# Manual steering gear for a side-by-side utility vehicle

**Who and why**
- A builder of two-seat utility vehicles needs a complete manual rack and pinion steering gear, with its inner tie rods, that bolts in as one unit.

**What it must do**
- 25 Nm at the input gives at least 2,000 N at the tie rods.
- Rack travel of at least 95 mm, in no more than 2 turns lock to lock.
- Each tie rod swings at least 20° in any direction, at any rack position.
- No knock or free play at the wheel. Play from wear can be taken up from above, with the gear in the vehicle.
- Nothing yields under the driver's 25 Nm, at any lock and rod angle.
- Works in mud, water, dust and salt, with no greasing in service.
- Mass at most 4.5 kg, tie rods included.

**What it must fit**
- Column joint: 3/4 inch, 20-tooth steering spline with an M8 pinch bolt.
- The column's last shaft lies parallel to the mounting plane, 20° from square to the rack, leaning to the driver's right as it comes back. It crosses the rack 59 mm right of the vehicle's centre line.
- Turning the input clockwise, as the driver sees it, moves the rack to the right.
- Inner tie rod pivots 366 mm apart, centred on the vehicle.
- Outer rod ends screw onto M12 x 1.5 male tips, 1,160 mm apart with the rods straight.
- Frame: M10 bolts, on posts 12 mm high and 24 mm across. The frame team will put posts where the gear needs them.

**Volume and cost**
- 10,000 a year.
- Factory cost at most €65, complete. Processes and suppliers are open.

**Design reasoning**

**Between a light wheel and a quick one**

For 25 Nm to give 2,000 N, the rack may move at most 2π × 25 / 2,000 = 78.5 mm a turn. Two turns over 95 mm need at least 47.5 mm. Ten teeth of module 2, slanted 10° on the rack, have a pitch of 6.38 mm and give 63.8 mm a turn, near the middle. The force is then 2π × 25 / 0.0638 = 2,460 N before friction.

Twelve such teeth would give 2,050 N, which leaves friction almost nothing. Eight would need 2.16 turns for the 110 mm of travel that this layout has.

One rod may carry nearly all of that force, so I size each for 2.5 kN. At 25° of swing it also pushes the rack sideways with 2.5 × sin 25° = 1.06 kN. Without friction it is 2.46 × tan 25° = 1.15 kN.

**Pinion below, adjuster on top**

The direction of steering settles this. A pinion over the rack would steer the wrong way, so it goes underneath. The device that presses the rack into mesh then sits on top, where the brief wants the adjustment.

The pinion's axis lies 19.6 mm below the rack's, and its casing hangs 10.1 mm below the feet. The 12 mm posts leave 1.9 mm under it. Lower feet would avoid this, but would make the bosses and bracket 10 mm taller. Beside the casing, the post nearest the input leaves only 34.1 − 12 − 21.8 = 0.3 mm.

**A short casting and a length of tube**

With pivots 366 mm apart and 19.5 mm for each ball socket, the rack is 327 mm long. The pinion is off centre, so the case reaches 49.5 mm to its right and 167.5 mm to its left.

One casting of 217 mm would need a larger die, a long drafted core and a bearing seat bored far from the others. The cost aim decides against it. I cast a barrel only 95.5 mm long and press a 35 x 5 mm steel tube 27 mm into it. A 3 mm steel bracket, welded to the tube, makes the third foot.

The price is one more joint to align. The tube is pressed in with all three feet on one fixture, and the bracket's 12 mm holes take up what remains.

The sockets stop against the ends of the case: (327 − 217) / 2 = 55 mm each way.

**Keeping the teeth together**

The 22 mm rack runs in a yoke over the pinion and in a bush near the tube's end, 155.5 mm apart. At right lock the ball is 179 mm from the yoke. The 1.06 kN side load bends the rack there with 189 Nm, through a tooth gap whose section modulus is 594 mm³: 318 MPa. That calls for 42CrMo4.

At full torque the teeth push apart with 2,460 × tan 20° / cos 10° = 910 N. A spring that held this alone would drag on the rack all the time. A fixed block would bind or rattle as the rack's straightness varied. So a spring of about 215 N takes up the play, and a screwed plug 0.15 mm behind the yoke stops it under heavy load.

The spring closes the backlash by sinking the rack 0.22 mm. I cut the rack's teeth only 1.7 mm above the pitch line, so that their tips stay clear of the pinion's root fillets.

**Thrust from slanted teeth**

The pinion's 30° helix gives an end thrust of 25 / 0.01155 × tan 30° = 1.25 kN. A 6004 ball bearing, held between shoulders and retaining rings, takes it both ways. An HK1512 needle cup carries the tip. A 6002 ball bearing, with the same bore, would be 32 mm across against 21 mm, and would thicken the casting's nose.

**Ball joints**

The ball is 23 mm and the socket's rim is swaged to an 18.9 mm opening, so the ball cannot pull out. A 1 mm acetal ring carries the pull: 2,500 N / 132 mm² = 19 MPa, plus preload. Behind the ball, a slotted polyurethane cup is squeezed by 0.05 mm and follows wear.

The rod's 10 mm neck allows 25° of swing with about 0.1 mm left at the mouth. A 12 mm neck would allow barely 20°. A straight pull puts only 2,500 / 78.5 = 32 MPa on the 10 mm neck.

**Mud out, air through**

Chloroprene bellows are tied to the case and into grooves in the rods. One folds as the other stretches, so air must pass between them, and the bush has six grooves for it. The folds clear the 30 mm sockets by 4 mm. The left neck, like the folds, is wider than the tube, and an aluminium collar fills the difference.

**Processes at 10,000 a year**

- **Housing:** gravity die cast round a sand core in A356, a light alloy that helps to hold the mass, then faced, bored and tapped.
- **Tube and bracket:** S355. The tube is sawn and turned, the bracket made in a progressive die, which asks for one thickness and holes clear of the bend. They are plated together after welding.
- **Rack:** turned, toothed, induction hardened, straightened and ground.
- **Pinion:** 16MnCr5, cold forged, hobbed, case hardened except on the spline, and ground. The hob needs a neck to run out over.
- **Yoke and bush:** pressed from bronze powder, so all their shapes must form in one pressing direction.
- **Plug:** die cast with its hexagon, thread turned.
- **Collar and yoke spring:** the collar is turned from aluminium tube, the spring coiled from steel wire.
- **Sockets:** cold forged in C10C, soft enough to swage.
- **Tie rods:** 42CrMo4, with the ball end upset hot, then turned, tempered and ground.
- **Seats and bellows:** moulded.
- **Bought:** bearings, seal, retaining rings, jam nuts and cable ties.

**Order of assembly**

1. Weld the bracket to the tube, plate them, and press the tube into the housing with retaining compound.
2. Fit the collar, bush, clip and needle cup.
3. Slide in the greased rack.
4. Fit the pinion with its ball bearing, then the bore ring and seal.
5. Add yoke, spring and plug. Screw the plug to contact, back it off a tenth of a turn and lock it with compound.
6. Close each ball joint on its rod and screw its M14 stud into the rack.
7. Fit and tie the bellows, then run on the jam nuts.

**Check against the brief**

- **2,000 N from 25 Nm:** 2,460 N before friction; to be tested. It needs 81% efficiency.
- **Travel and turns:** met, 110 mm against 95 mm, in 1.72 turns against 2.
- **Swing of 20°:** met, 25° at both joints. At full lock and full swing the left bellows' folds just touch on the inside of the bend.
- **No knock or free play:** to be tested. Above about 580 N at the rack, and sooner with a rod swung, the spring gives way until the yoke meets the plug. This opens 0.11 mm of play at the rack, so a stiffer spring or a smaller gap must be worked out.
- **Adjustment from above:** met, by the hexagon on top, though the thread compound must be broken and renewed.
- **Nothing yields:** to be tested. The rack stays below its yield of about 750 MPa, at 318 MPa, or 346 MPa without friction. The doubts are the acetal ring, which could creep under a lasting pull, and the bracket's 3 mm foot under an upward pull. Both must be worked out. If they fail, the ring needs a larger area, and the foot a thicker plate.
- **Mud, water, dust and salt, no greasing:** to be tested.
- **Mass:** met, 3.9 kg against 4.5 kg.
- **Column, steering direction, pivots and rod tips:** met, with the tips 2 × (183 + 397) = 1,160 mm apart.
- **Posts:** not shown. Casting tolerance can use up the 0.3 mm beside one, so its bolt must move outward.
- **Cost:** €65 isn't shown; all parts and the assembly must be priced. The short casting, pressed powder parts and die-made bracket serve it.

One need is missed. A kerb blow of three times the working load, at full lock and swing, stresses the rack to 3 × 318 = 954 MPa. Its steel yields at about 750 MPa, so the rack bends, and can then jam in its yoke and take the steering away. The rods don't protect it: at about 440 mm between pivots, a 14 mm rod buckles only near 20 kN. Before release, rods and rack must be resized so that the rack stays straight under such a blow, pushed or pulled, and a harder push bends the rod first, without breaking it; blows both ways must prove it. With a section modulus of 3 × 1.06 kN × 179 mm / 750 MPa = 760 mm³ the rack would yield at just that blow, so it needs more, to leave room for the rod to bend first, and a yoke, bush, tube and housing to suit. The rod's thickness must then be worked out to buckle above 7.5 kN, but before the new rack bends. The model still has the rods and rack at the sizes described here, not resized.

Three weak spots stay open. The left socket stops on a land only 0.8 mm wide, which must be widened. The needle cup is held by its press fit alone, in aluminium that grows when warm; its grip when hot must be worked out. The bracket's bolts lie under the bellows and must be tightened from below; the nuts for this, held on the foot, aren't in the model yet.

design.py (build123d, millimetres) builds the pieces and their assembly, and ends with product, the parts list, where each made piece names the folder of its shop programs. Its other words: bodies: what moves as one, the first standing still; joins: how the copies of a body hold; joints: a tree, each at 0 in the pose drawn; holds_by: the pair that keeps a setting, or hand, or load; flexible: thin and springy; stops: copies that meet at the end of a range; couples: gears, screws, belts and cables; followers: pushed along until they touch; springs: their two ends; order: each copy with the way it comes from, and how far; show: about six seconds of the product at work; stands: false if it is held, hung or bolted down; mounted: what a wall, door or bench holds; set: formed after fitting; slings: cloth or cord fast to two bodies; part_of: the larger machine; in_place: wound, tied or threaded where it sits; yearly: how many are made in a year; spec: the ratings, loads, sizes and flows of such a product; lead: screwed in along its way; tolerances: datums, sizes and fits that matter, by piece.

FILE: design.py
"""Manual rack and pinion steering gear for a utility vehicle, with bellows and inner tie rods."""
from math import acos, atan, atan2, cos, degrees, hypot, pi, radians, sin, tan

from build123d import *


# Places along the rack (x) count from the yoke tower; places along the pinion count from under the rack.
SKEW = 20  # the input leans this far from square to the rack
TRAVEL = 55  # each way
MIDDLE = -59  # midway between the ball joints
SWING = 25  # of a tie rod

# Teeth: a right-hand pinion under a rack with slanted teeth
MODULE, TEETH, PRESSURE, HELIX, SHIFT, BACKLASH, TOOTH_ROOT_R = 2, 10, 20, 30, 0.3, 0.08, 0.6
RACK_HELIX = HELIX - SKEW
RACK_PITCH = pi * MODULE / cos(radians(RACK_HELIX))
PITCH_R = MODULE * TEETH / 2 / cos(radians(HELIX))
GEAR_R, GEAR_HALF = PITCH_R + MODULE * (1 + SHIFT), 12
PITCH_LINE = 7.5  # under the rack's axis
RACK_ADDENDUM = 1.7  # short, so that the tips clear the pinion's root fillets once the yoke has taken up the backlash
DROP = PITCH_LINE + PITCH_R + SHIFT * MODULE  # of the pinion's axis
PER_DEGREE = TEETH * RACK_PITCH / 360
LOCK = TRAVEL / PER_DEGREE

# Pinion shaft: the input is a 3/4 inch 20-tooth steering spline with a groove for an M8 pinch bolt
SHAFT_D, SHAFT_END, NECK_D, COLLAR_D, COLLAR_L = 20, 80, 19, 23.5, 2.5
LAND_D, LAND_AT, LAND_END, LAND_LEAD = 19.9, 43, 52.8, 0.8  # under both lips of the seal, within the 20 h11 of DIN 3760; the bearing passes over it freely
SPLINE_TEETH, SPLINE_D, SPLINE_DEPTH, SPLINE_ANGLE, SPLINE_FROM, SPLINE_LEAD = 20, 19, 1.4, 82, 55, 1.7
PINCH_AT, PINCH_D, PINCH_R = 69, 14.5, 4
CENTRE_D, CENTRE_DEPTH, CENTRE_MOUTH = 2.5, 5, 6
NEEDLE_BORE, NEEDLE_D, NEEDLE_W, NEEDLE_AT, NEEDLE_SEAT_D = 15, 21, 12, -31, 20.96  # needle cup HK1512
BEARING_D, BEARING_W, BEARING_AT, INNER_RING_D = 42, 12, 27, 27  # ball bearing 6004
JOURNAL_D, BEARING_SEAT_D, RING_AT = 20.01, 41.98, BEARING_AT + BEARING_W  # k5 and N7
SHAFT_RING_D, SHAFT_RING_T, SHAFT_GROOVE_D, SHAFT_GROOVE_W = 24.2, 1.2, 19, 1.3  # DIN 471
BORE_RING_D, BORE_RING_T, BORE_GROOVE_D, BORE_GROOVE_W = 36.3, 1.75, 44.5, 1.85  # DIN 472
END_PLAY = 0.02  # behind each retaining ring; the spare width of its groove lies under the bearing
SHAFT_GROOVE_AT = RING_AT + SHAFT_RING_T + END_PLAY - SHAFT_GROOVE_W
BORE_GROOVE_AT = RING_AT + BORE_RING_T + END_PLAY - BORE_GROOVE_W
SEAL_D, SEAL_W = 45, 7  # radial shaft seal 20 x 45 x 7 with a dust lip

# Housing
DRAFT, BLEND = 2, 1.5
LEAD, LEAD_ANGLE = 1, 30  # at the mouth of each bore
FACE_AT, BLOCK_R, BLOCK_BACK, BLOCK_TOP, BLOCK_LEAN = 52, 28.5, 12, 8, 14
CASE_R, CASE_BACK, CASE_TOP, NOSE_R, NOSE_BACK, NOSE_TOP = 24, -24, 4.5, 15.5, -35, 2.5  # round the teeth and the needle cup
CHAMBER_D, CHAMBER_BACK = 34, NEEDLE_AT + NEEDLE_W + LEAD
BARREL_R, BARREL_START, BARREL_END, BOOT_SEAT_R = 26, -46, 41.5, 24
BOOT_SEAT_L, BEAD, BEAD_L = 8, 0.8, 2.7
HOUSING_END = BARREL_END + BOOT_SEAT_L  # stops the right socket
TUBE_SEAT_D, TUBE_SEAT_L = 34, 27  # the tube bottoms in it
PASSAGE_D, RECESS_D, RECESS_AT, END_WALL = 24, 36, 25, 7
TOWER_R, TOWER_TOP = 24, 37
BOSS_FROM, BOSS_TO, BOSS_TOP, BOLT_X, BOLT_Y = Vector(16, 14), Vector(36.5, 37), 31, 26.5, 27
MOUNT_Z, BOLT_HOLE = -38, 10.5  # underside of all three feet; M10 bolts
PAD_D, PAD_H = 19, 1  # the faced feet stand on posts of the frame, 24 across and 12 high; the gear case hangs between these
AXIS_Z = DROP + BLOCK_R

# Yoke, spring and plug
YOKE_D, YOKE_PLAY, YOKE_FOOT, YOKE_FLOOR, YOKE_GAP, POCKET_D, POCKET_AT = 32, 0.06, 4, 1, 0.15, 18, 16
SPRING_D, SPRING_WIRE, SPRING_COILS, SPRING_FREE, SPRING_L = 17, 2.5, 3, 22, 17
PLUG_D, PLUG_PITCH, PLUG_H, PLUG_HEX, HEX_H, PLUG_CAVITY_D, PLUG_THREAD_L, PLUG_BORE_L = 36, 1.5, 10, 12, 6, 24, 15, 17.5
PLUG_AT = TOWER_TOP - PLUG_H  # screwed down on the yoke, then backed off a tenth of a turn

# Rack and tube
RACK_D, RACK_GAPS, STUD_D, STUD_PITCH, STUD_L, RACK_THREAD_L, RACK_HOLE_L = 22, 21, 14, 1.5, 18, 20.5, 23
RACK_CHAMFER, RELIEF_D, RELIEF_L = 0.8, 14.5, 2.5  # the relief clears the run-out of the stud's thread
RACK_HALF = HOUSING_END + TRAVEL - MIDDLE
FLAT_HALF = RACK_GAPS / 2 * RACK_PITCH + 3
TUBE_D, TUBE_WALL, TUBE_PRESS = 35, 5, 0.08
KNURL_AT, KNURL_L = 2, 6  # from the shoulder of both press seats; the smooth rest of each seat seals
TUBE_END = 2 * MIDDLE - HOUSING_END  # stops the left socket
TUBE_L, SPIGOT_L = BARREL_START + TUBE_SEAT_L - TUBE_END, TUBE_SEAT_L + 0.5
TUBE_NOSE_D, TUBE_NOSE_L, TUBE_CONE_L, TUBE_EDGE = 31, 24, 4, 0.2  # slim where the folds close over it
BUSH_D, BUSH_L, BUSH_AT, BUSH_PRESS, BUSH_PLAY, BUSH_LEAD, VENTS, VENT_R = 27, 16, 4, 0.04, 0.1, 0.5, 6, 1
CLIP_T, CLIP_B, CLIP_GROOVE_D, CLIP_GROOVE_W, CLIP_AT = 1.2, 1.75, 28, 1.3, 2.5
COLLAR_AT, COLLAR_SEAT_R, COLLAR_SEAT_L, COLLAR_FLANGE_R, COLLAR_FLANGE_T = -124, 21, 13, 24.5, 2.5
NOTCH_R, NOTCH_AT, NOTCH_DEPTH, NOTCH_TURN = 8, 28, 2.7, 30  # in the collar's flange, beside the head of the tie

# Bracket: its M10 bolts come up through the frame and are tightened from below
BRACKET_AT, PLATE_T, BEND_R, EYE_R, EYE_D, EYE_COLLAR = -110, 3, 3, 24, TUBE_D + 0.4, 2.5
FOOT_HALF, FOOT_L, FOOT_R, KNEE_Z, FOOT_HOLE_X, FOOT_HOLE_Y = 32, 29, 7, -21, 18, 21.5
FOOT_HOLE_D = 12  # ISO 273 coarse; takes up what the welding jig and the press leave

# Ball joints, from the ball's centre outward
BALL_R, BALL_FLAT, SEAT_R, SEAT_GAP, SEAT_TOP = 11.5, 10.3, 12.5, 0.3, 6.5
RING_PRELOAD, CUP_PRELOAD = 0.01, 0.05
CUP_SLOTS, CUP_SLOT_W, CUP_SLOT_FROM, CUP_SLOT_DRAFT = 6, 2, 4.5, 0.5  # from the grease pocket to the cup's rim
SOCKET_R, SOCKET_BASE, SOCKET_FLATS, SOCKET_FLATS_L, MOUTH, RIM_H = 15, 19.5, 27, 8, 49, 9
BALL_X = RACK_HALF + SOCKET_BASE

# Tie rod, from the ball's centre
ROD_D, ROD_NECK_D, ROD_NECK_R, ROD_NECK_END, ROD_CONE_END = 14, 10, 1.5, 14, 20
BOOT_GROOVE_D, BOOT_GROOVE_AT, BOOT_GROOVE_W = 12, 22, 8  # near the ball, so that the bellows swings little
MARK_AT, MARK_R, MARK_DEPTH, SKIM_D, SKIM_END = 42, 0.5, 0.3, 13.6, 80
FLATS_AT, FLATS_L, FLATS_AF = 319, 16, 12
SHANK_END, THREAD_END, ROD_END, TIP_D, TIP_PITCH = 355, 358, 397, 12, 1.5
NUT_AT, NUT_AF, NUT_H = 358.5, 18, 6

# Bellows: the crests are (place from the large end, radius)
FOLD_PITCH, RIGHT_CREST_R, LEFT_CREST_R = 9.3, 1.6, 2.4
BOOT_WALL, NECK_WALL, ROOT_RATIO, LEAST_ROOT = 1, 2, 0.75, 20  # the roots pass 4 clear of the sockets
SMALL_NECK_R, LIP_W, TIE_W, TIE_T, SQUEEZE = 8.5, 1.5, 3.6, 1.2, 0.2
SEAM_ARC, SEAM_H, RIGHT_SEAM_TURN, LEFT_SEAM_TURN = 1, 0.15, 130, 60  # where the mould's halves meet
RIGHT_BOOT_AT, LEFT_BOOT_AT = BARREL_END, COLLAR_AT - COLLAR_FLANGE_T
BOOT_REACH = BALL_X + BOOT_GROOVE_AT + BOOT_GROOVE_W
RIGHT_BOOT_L, LEFT_BOOT_L = MIDDLE + BOOT_REACH - RIGHT_BOOT_AT, LEFT_BOOT_AT - MIDDLE + BOOT_REACH
RIGHT_CRESTS = [(10 + k * FOLD_PITCH, r) for k, r in enumerate([30, 32] + 7 * [32.5] + [31, 25.5])]
LEFT_CRESTS = [(14, 32.5), (27, 31), (40, 27.5)] + [(51 + k * FOLD_PITCH, r) for k, r in enumerate(9 * [25] + [21.5])]
RIGHT_BOOT = (RIGHT_CRESTS, RIGHT_CREST_R, BOOT_SEAT_R, BOOT_SEAT_L, RIGHT_BOOT_L)
LEFT_BOOT = (LEFT_CRESTS, LEFT_CREST_R, COLLAR_SEAT_R, COLLAR_SEAT_L, LEFT_BOOT_L)

PINION = Plane((0, 0, -DROP), x_dir=(cos(radians(SKEW)), sin(radians(SKEW)), 0), z_dir=(sin(radians(SKEW)), -cos(radians(SKEW)), 0))
ALONG_RACK = Plane.YZ
BOLTS = [(-BOLT_X, -BOLT_Y), (BOLT_X, BOLT_Y)]
UP = (Align.CENTER, Align.CENTER, Align.MIN)


def on_circle(r, angle):
    return r * cos(angle), r * sin(angle)


def revolved(*outline):
    """A solid about z, from the corners (r, z) of its half section."""
    with BuildPart(mode=Mode.PRIVATE) as solid:
        with BuildSketch(Plane.XZ):
            Polygon(*outline, align=None)
        revolve()
    return solid.part


def ring(bore, outside, width):
    return revolved((bore / 2, 0), (outside / 2, 0), (outside / 2, width), (bore / 2, width))


def taper(length, angle=DRAFT):
    return length * tan(radians(angle))


def mouth(d, z):
    """Corners of a bore's lead-in, which opens at z."""
    return [(d / 2, z - LEAD), (d / 2 + taper(LEAD, LEAD_ANGLE), z)]


def involute(module, teeth, pressure, helix=0, shift=0, backlash=0):
    """The cross section of a hobbed gear, with a tooth on +x."""
    pitch_r = module * teeth / 2 / cos(radians(helix))
    angle = atan(tan(radians(pressure)) / cos(radians(helix)))
    base, root, tip = pitch_r * cos(angle), pitch_r - (1.25 - shift) * module, pitch_r + (1 + shift) * module
    half = (pi / 2 + 2 * shift * tan(radians(pressure)) - backlash / module) / teeth + tan(angle) - angle
    start = max(base, root)
    flank = [(r, half - tan(acos(base / r)) + acos(base / r)) for r in (start + (tip - start) * (k / 5) ** 1.5 for k in range(6))]
    foot = flank[0][1] + 0.5 * (start - root) / root
    with BuildSketch(mode=Mode.PRIVATE) as section:
        with BuildLine():
            for k in range(teeth):
                at, step = 2 * pi * k / teeth, 2 * pi / teeth
                for side in (-1, 1):
                    Spline(*([on_circle(root, at + side * foot)] if root < base else []), *(on_circle(r, at + side * a) for r, a in flank))
                ThreePointArc(on_circle(tip, at - flank[-1][1]), on_circle(tip, at), on_circle(tip, at + flank[-1][1]))
                ThreePointArc(on_circle(root, at + foot), on_circle(root, at + step / 2), on_circle(root, at + step - foot))
        make_face()
    return section.face()


def is_corner(part, edge):
    normals = [f.normal_at(edge @ 0.5) for f in part.faces() if any(edge.is_same(e) for e in f.edges())]
    return len(normals) == 2 and normals[0].get_angle(normals[1]) > 10


def pinion_case(r, back, front, top, lean=DRAFT):
    """One step of the casting round the pinion: round below, drafted both ways from the rack's level."""
    wide = r / cos(radians(DRAFT)) + taper(DROP)
    x, y = on_circle(r, radians(-DRAFT))
    with BuildPart(mode=Mode.PRIVATE) as case:
        with BuildSketch(PINION.offset(back)) as section:
            with BuildLine():
                Polyline((x, y), (wide, DROP), (wide - taper(top), DROP + top), (taper(top) - wide, DROP + top), (-wide, DROP), (-x, y))
                ThreePointArc((-x, y), (0, -r), (x, y))
            make_face()
            fillet(section.vertices().group_by(Axis.Y)[-2], 30)
        extrude(amount=front - back)
        split(bisect_by=Plane(PINION.location * Location((0, DROP + top, back), (-lean, 0, 0))))
        fillet([e for e in case.edges() if is_corner(case.part, e)], BLEND)
    return case.part


def mounting_boss():
    with BuildPart(mode=Mode.PRIVATE) as boss:
        with BuildSketch() as plan:
            with Locations((BOSS_FROM + BOSS_TO) / 2):
                RectangleRounded((BOSS_TO - BOSS_FROM).X + 2 * taper(BOSS_TOP), (BOSS_TO - BOSS_FROM).Y + 2 * taper(BOSS_TOP), 2.5)
        extrude(amount=BOSS_TOP, taper=DRAFT)
        extrude(plan.sketch, amount=MOUNT_Z + PAD_H, taper=DRAFT)
        fillet(boss.edges().group_by(Axis.Z)[-1], 1)
        with Locations((BOLT_X, BOLT_Y, MOUNT_Z)):
            Cone(PAD_D / 2, PAD_D / 2 + taper(PAD_H), PAD_H, align=UP)
    return boss.part


def boot_seat(r, length):
    """Corners of a seat for a bellows' large neck, which ends in a bead."""
    return [(r, 0), (r, length - BEAD_L), (r + BEAD, length - 1.5), (r + BEAD, length - 0.7), (r, length)]


def blend(builder, feature, radius):
    """Adds a feature, and fillets the inside corner round its root."""
    body = builder.part
    both = body + feature
    add(both.fillet(radius, new_edges(body, feature, combined=both)), mode=Mode.REPLACE)


def housing_outside():
    with BuildPart(mode=Mode.PRIVATE) as case:
        add(pinion_case(BLOCK_R, BLOCK_BACK, FACE_AT, BLOCK_TOP, BLOCK_LEAN))
        blend(case, pinion_case(CASE_R, CASE_BACK, BEARING_AT, CASE_TOP), BLEND)
        blend(case, pinion_case(NOSE_R, NOSE_BACK, -GEAR_HALF, NOSE_TOP), BLEND)
    with BuildPart(mode=Mode.PRIVATE) as tower:
        Cone(TOWER_R + taper(TOWER_TOP), TOWER_R, TOWER_TOP, rotation=(0, 0, 225), align=UP)
        fillet(tower.edges().sort_by(Axis.Z)[-1], BLEND)
    boss, clear = mounting_boss(), BARREL_R + 0.5
    with BuildPart(mode=Mode.PRIVATE) as outside:
        with Locations(ALONG_RACK.offset(BARREL_START)):
            Cylinder(BARREL_R, HOUSING_END - BARREL_START, rotation=(0, 0, -90), align=UP)
        fillet(outside.edges().sort_by(Axis.X)[0], BLEND)
        blend(outside, tower.part, BLEND)
        blend(outside, case.part, 1)
        blend(outside, boss, 0.8)
        add(Rot(Z=180) * boss)
        add(ALONG_RACK.offset(BARREL_END) * revolved(*boot_seat(BOOT_SEAT_R, BOOT_SEAT_L), (clear, BOOT_SEAT_L), (clear, -0.3)), mode=Mode.SUBTRACT)
    return outside.part


def rack_passage():
    """Cored, with a recess that lightens the right end."""
    near, far = PASSAGE_D / 2, RECESS_D / 2
    step = lambda x, way: [(near, x), (far - BLEND, x), (far, x + way * BLEND)][::way]
    return ALONG_RACK * revolved((0, BARREL_START), (near + taper(-BARREL_START), BARREL_START), (near, 0),
                                 *step(RECESS_AT, 1), *step(HOUSING_END - END_WALL, -1), (near, HOUSING_END), (0, HOUSING_END))


def gear_chamber():
    length = BEARING_AT - CHAMBER_BACK
    return PINION * revolved((0, CHAMBER_BACK), (CHAMBER_D / 2 - 1, CHAMBER_BACK), (CHAMBER_D / 2, CHAMBER_BACK + 1), (CHAMBER_D / 2 + taper(length), BEARING_AT), (0, BEARING_AT))


def make_housing():
    with BuildPart() as housing:
        add(housing_outside())
        add([rack_passage(), gear_chamber()], mode=Mode.SUBTRACT)
        # Seats of the needle cup, ball bearing, retaining ring and seal
        seat, groove, groove_end, seal_at = BEARING_SEAT_D / 2, BORE_GROOVE_D / 2, BORE_GROOVE_AT + BORE_GROOVE_W, FACE_AT - SEAL_W
        add(PINION * revolved((0, NEEDLE_AT), (NEEDLE_SEAT_D / 2, NEEDLE_AT), *mouth(NEEDLE_SEAT_D, CHAMBER_BACK), (CHAMBER_D / 2 - 1, BEARING_AT), (seat, BEARING_AT),
                              (seat, BORE_GROOVE_AT), (groove, BORE_GROOVE_AT), (groove, groove_end), (seat, groove_end), *mouth(BEARING_SEAT_D, seal_at),
                              (SEAL_D / 2, seal_at), *mouth(SEAL_D, FACE_AT), (0, FACE_AT)), mode=Mode.SUBTRACT)
        # Seat of the tube
        add(Plane.ZY.offset(-BARREL_START) * revolved((0, -TUBE_SEAT_L), (TUBE_SEAT_D / 2, -TUBE_SEAT_L), *mouth(TUBE_SEAT_D, 0), (0, 0)), mode=Mode.SUBTRACT)
        # Bore of the yoke, thread of the plug
        core, floor, thread_end = (PLUG_D - PLUG_PITCH) / 2, TOWER_TOP - PLUG_BORE_L, TOWER_TOP - PLUG_THREAD_L
        add(revolved((0, YOKE_FLOOR), (YOKE_D / 2, YOKE_FLOOR), *mouth(YOKE_D, floor), (core, floor), (core, thread_end),
                     (PLUG_D / 2, thread_end), *mouth(PLUG_D, TOWER_TOP), (0, TOWER_TOP)), mode=Mode.SUBTRACT)
        with Locations(*BOLTS):
            Cylinder(BOLT_HOLE / 2, -2 * MOUNT_Z, mode=Mode.SUBTRACT)
    return housing.part


def spline_gap():
    """One V of the spline, on +x; it runs out just outside the seal."""
    deep = SPLINE_DEPTH + 0.3
    wide = taper(deep, SPLINE_ANGLE / 2)
    with BuildPart(mode=Mode.PRIVATE) as gap:
        with BuildSketch():
            Polygon((0, 0), (deep, -wide), (deep, wide), align=None)
        extrude(amount=SHAFT_END - SPLINE_FROM)
        with BuildSketch():
            Polygon((0, 0), (deep, 0), (deep, wide), align=None)
        revolve(axis=Axis.X, revolution_arc=-180)
    return Pos(SPLINE_D / 2 - SPLINE_DEPTH, 0, SPLINE_FROM) * gap.part


def make_pinion():
    r, groove, groove_end = JOURNAL_D / 2, SHAFT_GROOVE_D / 2, SHAFT_GROOVE_AT + SHAFT_GROOVE_W
    gap, twist = spline_gap(), degrees(GEAR_HALF * tan(radians(HELIX)) / PITCH_R)
    with BuildPart() as pinion:
        add(revolved((0, NEEDLE_AT + 1), (NEEDLE_BORE / 2 - 0.7, NEEDLE_AT + 1), (NEEDLE_BORE / 2, NEEDLE_AT + 1.7), (NEEDLE_BORE / 2, -GEAR_HALF),
                     (NECK_D / 2, -GEAR_HALF), (NECK_D / 2, BEARING_AT - COLLAR_L), (COLLAR_D / 2, BEARING_AT - COLLAR_L), (COLLAR_D / 2, BEARING_AT),
                     (r, BEARING_AT), (r, SHAFT_GROOVE_AT), (groove, SHAFT_GROOVE_AT), (groove, groove_end), (r, groove_end), (r, LAND_AT - 0.5),
                     (LAND_D / 2, LAND_AT), (LAND_D / 2, LAND_END), (SPLINE_D / 2, LAND_END + LAND_LEAD), (SPLINE_D / 2, SHAFT_END - SPLINE_LEAD),
                     (SPLINE_D / 2 - SPLINE_LEAD, SHAFT_END), (0, SHAFT_END)))
        with Locations((0, 0, PINCH_AT)):
            Torus(PINCH_D / 2 + PINCH_R, PINCH_R, mode=Mode.SUBTRACT)
        with PolarLocations(0, SPLINE_TEETH):
            add(gap, mode=Mode.SUBTRACT)
        section = Location((0, 0, -GEAR_HALF), 90 - twist) * involute(MODULE, TEETH, PRESSURE, HELIX, SHIFT, BACKLASH)
        add(Solid.extrude_linear_with_rotation(section, (0, 0, -GEAR_HALF), (0, 0, 2 * GEAR_HALF), 2 * twist))
        with Locations((0, 0, SHAFT_END)):
            CounterSinkHole(CENTRE_D / 2, CENTRE_MOUTH / 2, CENTRE_DEPTH, 90)
    return pinion.part

def make_rack():
    """Along x about its middle, teeth down."""
    tip, root = -PITCH_LINE - RACK_ADDENDUM, 1.25 * MODULE - PITCH_LINE
    half_gap = lambda z: pi * MODULE / 4 + BACKLASH / 2 - taper(z + PITCH_LINE, PRESSURE)
    with BuildPart() as rack:
        Cylinder(RACK_D / 2, 2 * RACK_HALF, rotation=(0, 90, 0))
        chamfer(rack.edges().filter_by(GeomType.CIRCLE), RACK_CHAMFER)
        with Locations((-MIDDLE, 0, tip - 2)):
            Box(2 * FLAT_HALF, RACK_D, 4, mode=Mode.SUBTRACT)
        gaps = [Pos(X=-MIDDLE + (k - RACK_GAPS // 2) * RACK_PITCH) * Rot(Z=-RACK_HELIX) * Plane.XZ.location for k in range(RACK_GAPS)]
        with BuildSketch(*gaps):
            gap = Polygon((-half_gap(tip), tip), (half_gap(tip), tip), (half_gap(root), root), (-half_gap(root), root), align=None)
            fillet(gap.vertices().group_by(Axis.Y)[-1], TOOTH_ROOT_R)
        extrude(amount=RACK_D, both=True, mode=Mode.SUBTRACT)
        with Locations(ALONG_RACK.offset(RACK_HALF), Plane.ZY.offset(RACK_HALF)):
            CounterBoreHole((STUD_D - STUD_PITCH) / 2, STUD_D / 2, RACK_THREAD_L, RACK_HOLE_L)
            Hole(RELIEF_D / 2, RELIEF_L)
    return rack.part

def make_tube():
    """From its outer end."""
    r, seat, nose, bore, bush = TUBE_D / 2, (TUBE_SEAT_D + TUBE_PRESS) / 2, TUBE_NOSE_D / 2, TUBE_D / 2 - TUBE_WALL, BUSH_D / 2
    with BuildPart() as tube:
        add(revolved((bush, TUBE_EDGE), (bush + TUBE_EDGE, 0), (nose - 0.5, 0), (nose, 0.5), (nose, TUBE_NOSE_L), (seat, TUBE_NOSE_L + TUBE_CONE_L),
                     (seat, COLLAR_AT - TUBE_END), (r, COLLAR_AT - TUBE_END), (r, TUBE_L - SPIGOT_L), (seat, TUBE_L - SPIGOT_L), (seat, TUBE_L - 1), (seat - 0.5, TUBE_L),
                     (bore, TUBE_L), (bore, BUSH_AT + BUSH_L), (bush, BUSH_AT + BUSH_L)))
        add(Pos(Z=CLIP_AT) * ring(BUSH_D - 1, CLIP_GROOVE_D, CLIP_GROOVE_W), mode=Mode.SUBTRACT)
    return tube.part


def bracket_tangent():
    """Where the plate's slanted edge meets its eye."""
    return on_circle(EYE_R, atan2(KNEE_Z, FOOT_HALF) + acos(EYE_R / hypot(FOOT_HALF, KNEE_Z)))


def make_bracket():
    """The plate's right face is at x = 0, the tube's axis is x."""
    outer, touch = BEND_R + PLATE_T, bracket_tangent()
    with BuildPart() as bracket:
        with BuildSketch(Plane.YZ) as plate:
            with BuildLine():
                Polyline(touch, (FOOT_HALF, KNEE_Z), (FOOT_HALF, MOUNT_Z + outer), (-FOOT_HALF, MOUNT_Z + outer), (-FOOT_HALF, KNEE_Z), (-touch[0], touch[1]))
                ThreePointArc(touch, (0, EYE_R), (-touch[0], touch[1]))
            make_face()
            fillet(plate.vertices().group_by(Axis.Y)[1], FOOT_R)
            Circle(EYE_D / 2, mode=Mode.SUBTRACT)
        extrude(amount=PLATE_T, dir=(-1, 0, 0))
        revolve(bracket.faces().sort_by(Axis.Z)[0], Axis((-outer, 0, MOUNT_Z + outer), (0, 1, 0)), 90)
        with BuildSketch(Plane.XY.offset(MOUNT_Z)) as foot:
            with Locations((-outer, 0)):
                Rectangle(FOOT_L - outer, 2 * FOOT_HALF, align=(Align.MAX, Align.CENTER))
            fillet(foot.vertices().group_by(Axis.X)[0], FOOT_R)
            with Locations((-FOOT_HOLE_X, -FOOT_HOLE_Y), (-FOOT_HOLE_X, FOOT_HOLE_Y)):
                Circle(FOOT_HOLE_D / 2, mode=Mode.SUBTRACT)
        extrude(amount=PLATE_T)
        # A drawn collar stands where the weld bead runs round the tube
        blend(bracket, ALONG_RACK.offset(-1) * ring(EYE_D, EYE_D + PLATE_T, EYE_COLLAR + 1), PLATE_T / 2)
    return bracket.part


def make_yoke():
    """The rack's axis is x."""
    with BuildPart() as yoke:
        with Locations((0, 0, YOKE_FOOT)):
            Cylinder(YOKE_D / 2 - YOKE_PLAY, PLUG_AT - YOKE_GAP - YOKE_FOOT, align=UP)
        Cylinder(RACK_D / 2, 2 * YOKE_D, rotation=(0, 90, 0), mode=Mode.SUBTRACT)
        with Locations((0, 0, POCKET_AT)):
            Cylinder(POCKET_D / 2, PLUG_AT, align=UP, mode=Mode.SUBTRACT)
    return yoke.part


def make_spring():
    return ring(SPRING_D - 2 * SPRING_WIRE, SPRING_D, SPRING_L)


def plug_head():
    """The spanner hexagon and the cored hollow that seats the spring, on a plain disc."""
    depth = POCKET_AT + SPRING_L - PLUG_AT
    with BuildPart(mode=Mode.PRIVATE) as head:
        Cylinder(PLUG_D / 2 - 2, PLUG_H, align=UP)
        with BuildSketch(Plane.XY.offset(PLUG_H)):
            RegularPolygon(PLUG_HEX / 2, 6, major_radius=False)
        extrude(amount=HEX_H, taper=2)
        fillet(head.edges().group_by(Axis.Z)[-1], 0.6)
        add(revolved((0, 0), (PLUG_CAVITY_D / 2, 0), (PLUG_CAVITY_D / 2 - 0.5, depth - 1), (PLUG_CAVITY_D / 2 - 1.5, depth), (4, depth), (2.5, depth + 5), (0, depth + 5)), mode=Mode.SUBTRACT)
    return head.part


def make_plug():
    r = PLUG_D / 2
    with BuildPart() as plug:
        add(revolved((r - 3, 0), (r - 1, 0), (r, 1), (r, PLUG_H - 3), (r - 1, PLUG_H - 2), (r - 1, PLUG_H), (r - 3, PLUG_H)))
        add(plug_head())
    return plug.part


def bush(stock):
    """As sintered, it has stock for sizing on both diameters."""
    bore, r = (RACK_D + BUSH_PLAY) / 2 - stock, (BUSH_D + BUSH_PRESS) / 2 + stock
    with BuildPart(mode=Mode.PRIVATE) as sleeve:
        add(revolved((bore, 0), (r, 0), (r, BUSH_L - BUSH_LEAD), (r - 0.2, BUSH_L - BUSH_LEAD), (r - BUSH_LEAD, BUSH_L), (bore, BUSH_L)))
        with PolarLocations(RACK_D / 2, VENTS, 180 / VENTS):  # air passes from bellows to bellows
            Cylinder(VENT_R, BUSH_L, align=UP, mode=Mode.SUBTRACT)
    return sleeve.part


def make_bush():
    return bush(stock=0)


def make_collar():
    bore = TUBE_SEAT_D / 2
    with BuildPart() as collar:
        add(revolved((bore, -COLLAR_FLANGE_T), (COLLAR_FLANGE_R, -COLLAR_FLANGE_T), (COLLAR_FLANGE_R, 0), *boot_seat(COLLAR_SEAT_R, COLLAR_SEAT_L), (bore, COLLAR_SEAT_L)))
        with Locations((0, NOTCH_AT, -COLLAR_FLANGE_T)):
            Cylinder(NOTCH_R, NOTCH_DEPTH, align=UP, mode=Mode.SUBTRACT)
    return collar.part


def socket(closed):
    """The ball's centre is the origin. As forged, the rim stands straight; it is swaged over the ball."""
    rim, tip = radians(90 - MOUTH), -SOCKET_BASE - STUD_L
    with BuildPart(mode=Mode.PRIVATE) as cup:
        with BuildSketch(Plane.XZ):
            with BuildLine():
                Polyline((0, -SEAT_R), (0, tip), (STUD_D / 2 - 1, tip), (STUD_D / 2, tip + 1), (STUD_D / 2, -SOCKET_BASE), (SOCKET_R - 0.5, -SOCKET_BASE), (SOCKET_R, 0.5 - SOCKET_BASE), (SOCKET_R, 0))
                CenterArc((0, 0), SEAT_R, -90, 180 - MOUTH if closed else 90)
                if closed:
                    CenterArc((0, 0), SOCKET_R, 0, 90 - MOUTH)
                    Line(on_circle(SOCKET_R, rim), on_circle(SEAT_R, rim))
                else:
                    Polyline((SOCKET_R, 0), (SOCKET_R, RIM_H), (SEAT_R, RIM_H), (SEAT_R, 0))
            make_face()
        revolve()
        with Locations((0, 0, -SOCKET_BASE)):
            with GridLocations(SOCKET_FLATS + 4, 0, 2, 1):
                Box(4, 2 * SOCKET_R, SOCKET_FLATS_L, align=UP, mode=Mode.SUBTRACT)
    return cup.part


def make_socket():
    return socket(closed=True)


def ball_shell(low, high, preload):
    with BuildPart(mode=Mode.PRIVATE) as shell:
        Sphere(SEAT_R)
        Sphere(BALL_R - preload, mode=Mode.SUBTRACT)
        with Locations((0, 0, low)):
            Box(3 * SEAT_R, 3 * SEAT_R, high - low, align=UP, mode=Mode.INTERSECT)
    return shell.part


def make_inner_seat():
    """A cup of hard polyurethane (Shore 95 A), squeezed behind the ball; it spreads into its slots, and swells back as the joint wears."""
    with BuildPart() as seat:
        add(ball_shell(-SEAT_R - 1, -SEAT_GAP, CUP_PRELOAD))
        with BuildSketch():
            with PolarLocations(CUP_SLOT_FROM + SEAT_R / 2, CUP_SLOTS, 180 / CUP_SLOTS):
                SlotOverall(SEAT_R, CUP_SLOT_W)
        extrude(amount=-SEAT_R, taper=CUP_SLOT_DRAFT, mode=Mode.SUBTRACT)
    return seat.part


def make_outer_seat():
    """A stiff ring of unfilled acetal that carries the pull. Its lip runs on to the socket's mouth, so that steel backs all of it."""
    mouth_r, mouth_z = on_circle(SEAT_R, radians(90 - MOUTH))
    lip_r = ((BALL_R - RING_PRELOAD) ** 2 - SEAT_TOP ** 2) ** 0.5
    with BuildPart() as seat:
        add(ball_shell(SEAT_GAP, mouth_z, RING_PRELOAD))
        add(revolved((0, SEAT_TOP), (lip_r, SEAT_TOP), (mouth_r, mouth_z), (0, mouth_z)), mode=Mode.SUBTRACT)
    return seat.part


def make_tie_rod():
    r, skim, groove, tip = ROD_D / 2, SKIM_D / 2, BOOT_GROOVE_D / 2, TIP_D / 2
    with BuildPart() as rod:
        Sphere(BALL_R)
        split(bisect_by=Plane.XY.offset(-BALL_FLAT))  # grease pocket
        shank = revolved((0, 0), (ROD_NECK_D / 2, 0), (ROD_NECK_D / 2, ROD_NECK_END), (skim, ROD_CONE_END), (skim, BOOT_GROOVE_AT), (groove, BOOT_GROOVE_AT),
                         (groove, BOOT_GROOVE_AT + BOOT_GROOVE_W), (skim, BOOT_GROOVE_AT + BOOT_GROOVE_W), (skim, SKIM_END), (r, SKIM_END + 0.5),
                         (r, SHANK_END), (tip, SHANK_END + 1), (tip, ROD_END - 1), (tip - 1, ROD_END), (0, ROD_END))
        blend(rod, shank, ROD_NECK_R)
        with Locations((0, 0, MARK_AT)):
            Torus(skim - MARK_DEPTH + MARK_R, MARK_R, mode=Mode.SUBTRACT)
        with Locations((0, 0, FLATS_AT)):
            with GridLocations(FLATS_AF + 4, 0, 2, 1):
                Box(4, ROD_D, FLATS_L, mode=Mode.SUBTRACT)
    return rod.part


def boot_skin(crests, crest_r, seat_r, seat_l, length, depth, turn=360):
    """All that lies within the bellows' outside, less depth: arcs at crests and roots, joined by straight flanks."""
    neck, root_r = seat_r + BOOT_WALL, crest_r - BOOT_WALL
    bends = [(Vector(neck + root_r, seat_l - BEAD_L - 0.2), -root_r)]
    for (z, r), (next_z, next_r) in zip(crests, crests[1:]):
        root = max(ROOT_RATIO * min(r, next_r), LEAST_ROOT)
        bends += [(Vector(r - crest_r, z), crest_r), (Vector(root + root_r, (z + next_z) / 2), -root_r)]
    bends += [(Vector(next_r - crest_r, next_z), crest_r), (Vector(SMALL_NECK_R + root_r, length - LIP_W - TIE_W), -root_r)]
    normals = [Vector(1, 0), *((b - a).normalized().rotate(Axis.Z, -degrees(acos((p - q) / (b - a).length))) for (a, p), (b, q) in zip(bends, bends[1:])), Vector(1, 0)]
    with BuildPart(mode=Mode.PRIVATE) as skin:
        with BuildSketch(Plane.XZ):
            with BuildLine():
                at = Vector(neck - depth, 0)
                Polyline((SMALL_NECK_R - depth, length), (0, length), (0, 0), at)
                for (centre, r), before, after in zip(bends, normals, normals[1:]):
                    flank = Line(at, centre + before * (r - depth))
                    at = TangentArc(flank @ 1, centre + after * (r - depth), tangent=flank % 1) @ 1
                Line(at, (SMALL_NECK_R - depth, length))
            make_face()
        revolve(revolution_arc=turn)
    return skin.part


def boot_neck(length):
    """The small neck, which lies in the rod's groove; its lip keeps the tie on."""
    bore, lip, start = BOOT_GROOVE_D / 2, SMALL_NECK_R + TIE_T, length - BOOT_GROOVE_W + 0.5
    return revolved((bore, start), (SMALL_NECK_R - 0.2, start), (SMALL_NECK_R - 0.2, length - LIP_W), (lip, length - LIP_W), (lip, length), (bore, length))


def boot_outside(*sizes):
    """Two halves with a seam between them; the large neck is thick, and its lip keeps the tie on."""
    crests, _, seat_r, _, _ = sizes
    seam, half = boot_skin(*sizes, -SEAM_H, SEAM_ARC), boot_skin(*sizes, 0, 180 - SEAM_ARC)
    neck, lip, end = seat_r + NECK_WALL, seat_r + NECK_WALL + TIE_T, crests[0][0]
    with BuildPart(mode=Mode.PRIVATE) as outside:
        with PolarLocations(0, 2, 90 - SEAM_ARC / 2):
            add([seam, Rot(Z=SEAM_ARC) * half])
        add(revolved((0, 0), (lip, 0), (lip, LIP_W), (neck, LIP_W), (neck, end), (0, end)))
    return outside.part


def boot(*sizes):
    with BuildPart() as bellows:
        add(boot_outside(*sizes))
        add(boot_skin(*sizes, BOOT_WALL), mode=Mode.SUBTRACT)
        add(boot_neck(sizes[-1]))
    return bellows.part


def make_right_boot():
    return boot(*RIGHT_BOOT)


def make_left_boot():
    return boot(*LEFT_BOOT)


# Bought parts
def make_tie(seat_r, wall):
    r = seat_r + (1 - SQUEEZE) * wall  # drawn tight into the rubber
    with BuildPart() as tie:
        add(ring(2 * r, 2 * (r + TIE_T), TIE_W))
        with Locations((0, r + 2.7, TIE_W / 2)):
            Box(7, 4.4, TIE_W)
        with Locations((0, r + 4.4, TIE_W / 2)):
            Box(3, 3, TIE_W - 1.4, mode=Mode.SUBTRACT)
    return tie.part


def make_seal():
    """The oil lip points inward, the dust lip outward; grease lies between them."""
    r, lip = SEAL_D / 2 + 0.1, SHAFT_D / 2 - 0.3  # rim and lips are sold tight
    return revolved((r, 0), (r, SEAL_W - 0.4), (r - 0.4, SEAL_W), (lip + 3.2, SEAL_W), (lip + 2.6, SEAL_W - 0.8), (lip + 2, SEAL_W - 0.8), (lip + 0.8, SEAL_W + 0.2),
                    (lip, SEAL_W + 0.2), (lip, SEAL_W - 0.3), (lip + 1.2, SEAL_W - 1.8), (lip + 1, 3.5), (lip, 2), (lip + 1, 0.8), (lip + 3.3, 0.8),
                    (lip + 3.3, SEAL_W - 2), (r - 2, SEAL_W - 2), (r - 2, 0))


def make_circlip(bore, outside, thickness, gap):
    with BuildPart() as clip:
        add(ring(bore, outside, thickness))
        Box(gap, outside, 2 * thickness, align=(Align.CENTER, Align.MIN, Align.CENTER), mode=Mode.SUBTRACT)
    return clip.part


def make_nut():
    corner = NUT_AF / 2 / cos(pi / 6)
    with BuildPart() as nut:
        with BuildSketch():
            RegularPolygon(corner, 6)
        extrude(amount=NUT_H)
        add(revolved((TIP_D / 2, 0), (NUT_AF / 2, 0), (corner + 0.1, 1.2), (corner + 0.1, NUT_H - 1.2), (NUT_AF / 2, NUT_H), (TIP_D / 2, NUT_H)), mode=Mode.INTERSECT)
    return nut.part


if __name__ == "__main__":
    axis = Pos(Z=AXIS_Z)
    right = lambda x, turn=0: axis * Pos(X=x) * ALONG_RACK.location * Rot(Z=turn)
    left = lambda x, turn=0: axis * Pos(X=x) * ALONG_RACK.location * Rot(0, 180, turn)
    on_pinion = lambda u: axis * PINION.location * Pos(Z=u)
    balls = [right(MIDDLE + BALL_X), left(MIDDLE - BALL_X, 90)]
    tie_rod, ball_socket, inner_seat, outer_seat, nut, small_tie = make_tie_rod(), make_socket(), make_inner_seat(), make_outer_seat(), make_nut(), make_tie(BOOT_GROOVE_D / 2, SMALL_NECK_R - BOOT_GROOVE_D / 2)
    assembly = Compound(children=[
        axis * make_housing(),  # Housing-1
        right(TUBE_END) * make_tube(),  # Rack tube-1
        axis * Pos(X=BRACKET_AT) * make_bracket(),  # Bracket-1
        left(LEFT_BOOT_AT, -NOTCH_TURN) * make_collar(),  # Bellows collar-1
        right(TUBE_END + BUSH_AT, 90) * make_bush(),  # Rack bush-1
        right(TUBE_END + CLIP_AT) * make_circlip(CLIP_GROOVE_D - 2 * CLIP_B, CLIP_GROOVE_D, CLIP_T, 5),  # Bush clip-1
        axis * Pos(X=MIDDLE) * make_rack(),  # Rack-1
        on_pinion(0) * make_pinion(),  # Pinion-1
        on_pinion(NEEDLE_AT) * ring(NEEDLE_BORE + 0.04, NEEDLE_D, NEEDLE_W),  # Needle bearing-1
        on_pinion(BEARING_AT) * ring(SHAFT_D, INNER_RING_D, BEARING_W),  # Bearing inner ring-1
        on_pinion(BEARING_AT) * ring(INNER_RING_D + 0.5, BEARING_D, BEARING_W),  # Bearing outer ring-1
        on_pinion(RING_AT) * make_circlip(SHAFT_GROOVE_D, SHAFT_RING_D, SHAFT_RING_T, 3),  # Shaft circlip-1
        on_pinion(RING_AT) * make_circlip(BORE_RING_D, BORE_GROOVE_D, BORE_RING_T, 8),  # Bore circlip-1
        on_pinion(FACE_AT - SEAL_W) * make_seal(),  # Input seal-1
        axis * make_yoke(),  # Yoke-1
        axis * Pos(Z=POCKET_AT) * make_spring(),  # Yoke spring-1
        axis * Pos(Z=PLUG_AT) * make_plug(),  # Adjuster plug-1
        *[at * ball_socket for at in balls],  # Ball socket
        *[at * inner_seat for at in balls],  # Inner seat
        *[at * outer_seat for at in balls],  # Outer seat
        *[at * tie_rod for at in balls],  # Tie rod
        *[at * Pos(Z=NUT_AT) * nut for at in balls],  # Jam nut
        right(RIGHT_BOOT_AT, RIGHT_SEAM_TURN) * make_right_boot(),  # Right bellows-1
        left(LEFT_BOOT_AT, -LEFT_SEAM_TURN) * make_left_boot(),  # Left bellows-1
        right(RIGHT_BOOT_AT + LIP_W) * make_tie(BOOT_SEAT_R, NECK_WALL),  # Housing tie-1
        left(LEFT_BOOT_AT - LIP_W, -NOTCH_TURN) * make_tie(COLLAR_SEAT_R, NECK_WALL),  # Collar tie-1
        right(MIDDLE + BOOT_REACH - LIP_W - TIE_W) * small_tie,  # Rod tie-1
        left(MIDDLE - BOOT_REACH + LIP_W + TIE_W) * small_tie,  # Rod tie-2
    ])


def thread(male, d, pitch, start, end):
    return {"male": male, "d": d, "pitch": pitch, "from": start, "to": end}


def ball_joint_steps(n, way):
    return {"group": f"rod {n}", "steps": [
        {"put": [f"Tie rod-{n}"]},  # 0.1 g of grease on the ball and in its pocket
        {"put": [f"Inner seat-{n}"], "from": [-way, 0, 0], "travel": 20},
        {"put": [f"Outer seat-{n}"], "from": [way, 0, 0], "travel": ROD_END},
        {"put": [f"Ball socket-{n}"], "from": [-way, 0, 0], "travel": 30}]}


INPUT, PINION_AT = list(PINION.z_dir), [0, 0, AXIS_Z - DROP]
RIGHT, LEFT, ABOVE = [1, 0, 0], [-1, 0, 0], [0, 0, 1]
YELLOW_ZINC = "brass"
product = {
    "name": "Rack and pinion steering gear",
    "yearly": 10000,
    "pieces": {
        "Housing": {"folder": "housing", "material": "aluminium A356", "finish": "aluminium", "threads": [thread(False, PLUG_D, PLUG_PITCH, [0, 0, TOWER_TOP], [0, 0, TOWER_TOP - PLUG_THREAD_L])]},  # in temper T6
        "Rack tube": {"folder": "rack_tube", "material": "structural steel S355", "finish": YELLOW_ZINC},
        "Bracket": {"folder": "bracket", "material": "structural steel S355", "finish": YELLOW_ZINC},
        "Bellows collar": {"folder": "bellows_collar", "material": "aluminium 6061-T6", "finish": "black anodised"},
        "Rack bush": {"folder": "rack_bush", "material": "sintered bronze", "finish": "bronze"},
        "Rack": {"folder": "rack", "material": "alloy steel 42CrMo4", "finish": "steel",
                 "threads": [thread(False, STUD_D, STUD_PITCH, [s * (RACK_HALF - RELIEF_L), 0, 0], [s * (RACK_HALF - RACK_THREAD_L), 0, 0]) for s in (1, -1)]},
        "Pinion": {"folder": "pinion", "material": "case-hardening steel 16MnCr5", "finish": YELLOW_ZINC},
        "Yoke": {"folder": "yoke", "material": "sintered bronze", "finish": "bronze"},
        "Yoke spring": {"folder": "yoke_spring", "material": "spring steel", "finish": "blackened steel"},

        "Adjuster plug": {"folder": "adjuster_plug", "material": "aluminium A380", "finish": "aluminium", "threads": [thread(True, PLUG_D, PLUG_PITCH, [0, 0, 0], [0, 0, PLUG_H - 2])]},
        "Ball socket": {"folder": "ball_socket", "material": "cold-heading steel C10C", "finish": "blackened steel", "set": True,
                        "threads": [thread(True, STUD_D, STUD_PITCH, [0, 0, -SOCKET_BASE - STUD_L], [0, 0, -SOCKET_BASE - 1.5 * STUD_PITCH])]},
        "Inner seat": {"folder": "inner_seat", "material": "TPU", "finish": "white plastic"},
        "Outer seat": {"folder": "outer_seat", "material": "acetal (POM)", "finish": "black plastic"},
        "Tie rod": {"folder": "tie_rod", "material": "alloy steel 42CrMo4", "finish": YELLOW_ZINC, "threads": [thread(True, TIP_D, TIP_PITCH, [0, 0, ROD_END], [0, 0, THREAD_END])]},
        "Right bellows": {"folder": "right_bellows", "material": "rubber CR", "finish": "black rubber"},
        "Left bellows": {"folder": "left_bellows", "material": "rubber CR", "finish": "black rubber"},
        "Jam nut": {"bought": "thin nut ISO 8675 M12x1.5", "material": "steel", "finish": YELLOW_ZINC, "threads": [thread(False, TIP_D, TIP_PITCH, [0, 0, 0], [0, 0, NUT_H])]},
        "Bearing inner ring": {"bought": "BEARING 6004"},
        "Bearing outer ring": {"bought": "BEARING 6004"},
        "Needle bearing": {"bought": "drawn cup needle bearing HK1512", "material": "bearing steel 100Cr6", "finish": "steel", "grams": 11},
        "Input seal": {"bought": "radial shaft seal 20 x 45 x 7 with dust lip, NBR", "material": "rubber NBR", "finish": "black rubber", "grams": 12},
        "Shaft circlip": {"bought": "circlip DIN 471 20 x 1.2", "material": "spring steel", "finish": "blackened steel"},
        "Bore circlip": {"bought": "circlip DIN 472 42 x 1.75", "material": "spring steel", "finish": "blackened steel", "flexible": True},
        "Bush clip": {"bought": "snap ring SB 27 for bores", "material": "spring steel", "finish": "blackened steel", "flexible": True},
        "Housing tie": {"bought": "cable tie 3.6 x 200", "material": "PA6", "finish": "black plastic", "flexible": True},

        "Collar tie": {"bought": "cable tie 3.6 x 180", "material": "PA6", "finish": "black plastic", "flexible": True},
        "Rod tie": {"bought": "cable tie 3.6 x 100", "material": "PA6", "finish": "black plastic", "flexible": True},
    },
    "bodies": {  # each rod tie clamps its bellows' small neck into the rod's groove, and goes with the rod
        "housing": ["Housing-1"],
        "pinion": ["Pinion-1", "Bearing inner ring-1", "Shaft circlip-1"],
        "rack": ["Rack-1", *(f"{piece}-{n}" for piece in ("Ball socket", "Inner seat", "Outer seat") for n in (1, 2))],
        "yoke": ["Yoke-1"],
        "right rod": ["Tie rod-1", "Jam nut-1", "Rod tie-1"],
        "left rod": ["Tie rod-2", "Jam nut-2", "Rod tie-2"],
    },
    "joins": [
        ["Bracket-1", "Rack tube-1", "weld"],  # MIG fillet round the tube, in a jig that holds the foot's holes
        ["Rack tube-1", "Housing-1", "press"],  # over its knurl, with retaining compound; all three feet lie on one fixture
        ["Bellows collar-1", "Rack tube-1", "press"], ["Rack bush-1", "Rack tube-1", "press"],
        ["Needle bearing-1", "Housing-1", "press"], ["Bearing outer ring-1", "Housing-1", "press"], ["Bearing inner ring-1", "Pinion-1", "press"], ["Input seal-1", "Housing-1", "press"],
        ["Shaft circlip-1", "Pinion-1", "snap"], ["Bore circlip-1", "Housing-1", "snap"], ["Bush clip-1", "Rack tube-1", "snap"],
        ["Ball socket-1", "Outer seat-1", "crimp"], ["Ball socket-2", "Outer seat-2", "crimp"],  # each rim is swaged until its rod swings at 3 to 5 N m
        ["Housing tie-1", "Right bellows-1", "clamp"], ["Collar tie-1", "Left bellows-1", "clamp"],
        ["Adjuster plug-1", "Housing-1", "glue"], ["Ball socket-1", "Rack-1", "glue"], ["Ball socket-2", "Rack-1", "glue"],
        ["Right bellows-1", "Housing-1", "snap"], ["Left bellows-1", "Bellows collar-1", "snap"],  # stretched over the beads
    ],
    "joints": [
        {"name": "steer", "type": "hinge", "on": "housing", "moves": "pinion", "at": PINION_AT, "axis": INPUT, "range": [-LOCK, LOCK]},
        {"name": "rack", "type": "slide", "on": "housing", "moves": "rack", "at": [0, 0, AXIS_Z], "axis": RIGHT, "range": [-TRAVEL, TRAVEL]},
        {"name": "yoke", "type": "slide", "on": "housing", "moves": "yoke", "at": [0, 0, AXIS_Z + POCKET_AT], "axis": ABOVE, "range": [0, YOKE_GAP]},
        {"name": "right ball", "type": "ball", "on": "rack", "moves": "right rod", "at": [MIDDLE + BALL_X, 0, AXIS_Z], "axis": RIGHT, "range": [-SWING, SWING], "holds_by": ["Inner seat-1", "Tie rod-1"]},
        {"name": "left ball", "type": "ball", "on": "rack", "moves": "left rod", "at": [MIDDLE - BALL_X, 0, AXIS_Z], "axis": LEFT, "range": [-SWING, SWING], "holds_by": ["Inner seat-2", "Tie rod-2"]},
    ],
    "couples": [{"follows": "rack", "drive": "steer", "ratio": -PER_DEGREE, "between": ["Rack-1", "Pinion-1"]}],
    "stops": [{"joint": "rack", "at": -TRAVEL, "between": ["Ball socket-1", "Housing-1"]}, {"joint": "rack", "at": TRAVEL, "between": ["Ball socket-2", "Rack tube-1"]},
              {"joint": "yoke", "at": 0, "between": ["Yoke-1", "Rack-1"]}, {"joint": "yoke", "at": YOKE_GAP, "between": ["Yoke-1", "Adjuster plug-1"]}],
    "followers": [{"joint": "yoke", "between": ["Yoke-1", "Rack-1"], "toward": -1}],
    "springs": [{"copy": "Yoke spring-1", "from": ["yoke", [0, 0, AXIS_Z + POCKET_AT]], "to": ["housing", [0, 0, AXIS_Z + POCKET_AT + SPRING_L]]}],
    # The bellows are moulded rubber, tied to the fixed side and to their rods; they fold and stretch
    "slings": [["Right bellows-1", "housing", "right rod"], ["Left bellows-1", "housing", "left rod"]],
    "order": [
        {"group": "tube", "steps": [{"put": ["Rack tube-1"]}, {"put": ["Bracket-1"], "from": LEFT, "travel": 60}]},
        {"put": ["Housing-1"]},
        {"put": ["@tube"], "from": LEFT, "travel": 40},
        {"put": ["Bellows collar-1"], "from": LEFT, "travel": 40},
        {"put": ["Rack bush-1"], "from": LEFT, "travel": 30},
        {"put": ["Bush clip-1"], "from": LEFT, "travel": 10},
        {"put": ["Needle bearing-1"], "from": INPUT, "travel": 90},  # packed with grease
        {"put": ["Rack-1"], "from": RIGHT, "travel": 290},  # 30 g of lithium grease with MoS2 on its teeth and back, and in the gear chamber
        {"group": "pinion", "steps": [{"put": ["Pinion-1"]}, {"put": ["Bearing inner ring-1", "Bearing outer ring-1"], "from": INPUT, "travel": 55}, {"put": ["Shaft circlip-1"], "from": INPUT, "travel": 45}]},
        {"put": ["@pinion"], "from": INPUT, "travel": 90, "lead": 2 * pi * PITCH_R / tan(radians(HELIX)), "at": PINION_AT},
        {"put": ["Bore circlip-1"], "from": INPUT, "travel": 45},
        {"put": ["Input seal-1"], "from": INPUT, "travel": 40},
        {"put": ["Yoke-1"], "from": ABOVE, "travel": 40},
        {"put": ["Yoke spring-1"], "from": ABOVE, "travel": 30},
        {"put": ["Adjuster plug-1"], "from": ABOVE, "travel": 20},
        ball_joint_steps(1, 1), {"put": ["@rod 1"], "from": RIGHT, "travel": 25},
        ball_joint_steps(2, -1), {"put": ["@rod 2"], "from": LEFT, "travel": 25},
        {"put": ["Right bellows-1"], "from": RIGHT, "travel": 490},
        {"put": ["Left bellows-1"], "from": LEFT, "travel": 520},
        {"put": ["Housing tie-1", "Collar tie-1", "Rod tie-1", "Rod tie-2"], "in_place": "tied"},
        {"put": ["Jam nut-1"], "from": RIGHT, "travel": 45},
        {"put": ["Jam nut-2"], "from": LEFT, "travel": 45},
    ],
    "show": [{"move": {"steer": 0.95 * LOCK}, "seconds": 1.5}, {"move": {"steer": -0.95 * LOCK}, "seconds": 2.5}, {"move": {"steer": 0}, "seconds": 1.2},
             {"move": {"right ball.tilt": 12, "left ball.tilt": 12}, "seconds": 0.6}, {"move": {"right ball.tilt": 0, "left ball.tilt": 0}, "seconds": 0.6}],
    "spec": {
        "work": [{"drive": "steer", "by": "motor", "rated": 25000, "out": "rack", "travel": 2 * TRAVEL, "newtons": 2000}],
        "loads": [{"joint": "steer", "newton_metres": 25}, {"on": "Tie rod-1", "newtons": 2500, "way": LEFT, "at": [MIDDLE + BALL_X + ROD_END, 0, AXIS_Z]},
                  {"on": "Tie rod-2", "newtons": 2500, "way": LEFT, "at": [MIDDLE - BALL_X - ROD_END, 0, AXIS_Z]}],
        "size": [2 * (BALL_X + ROD_END), None, None], "grams": 3900, "mates": [["Tie rod-1", "M12x1.5"], ["Tie rod-2", "M12x1.5"]]},
    "tolerances": {"Pinion": {"features": [{"at": [LAND_D / 2, 0, (LAND_AT + LAND_END) / 2], "size": "h6", "ra": 0.4}]}},  # the seal's land
    "stands": False, "mounted": ["Housing-1", "Bracket-1"], "part_of": "utility vehicle",
}
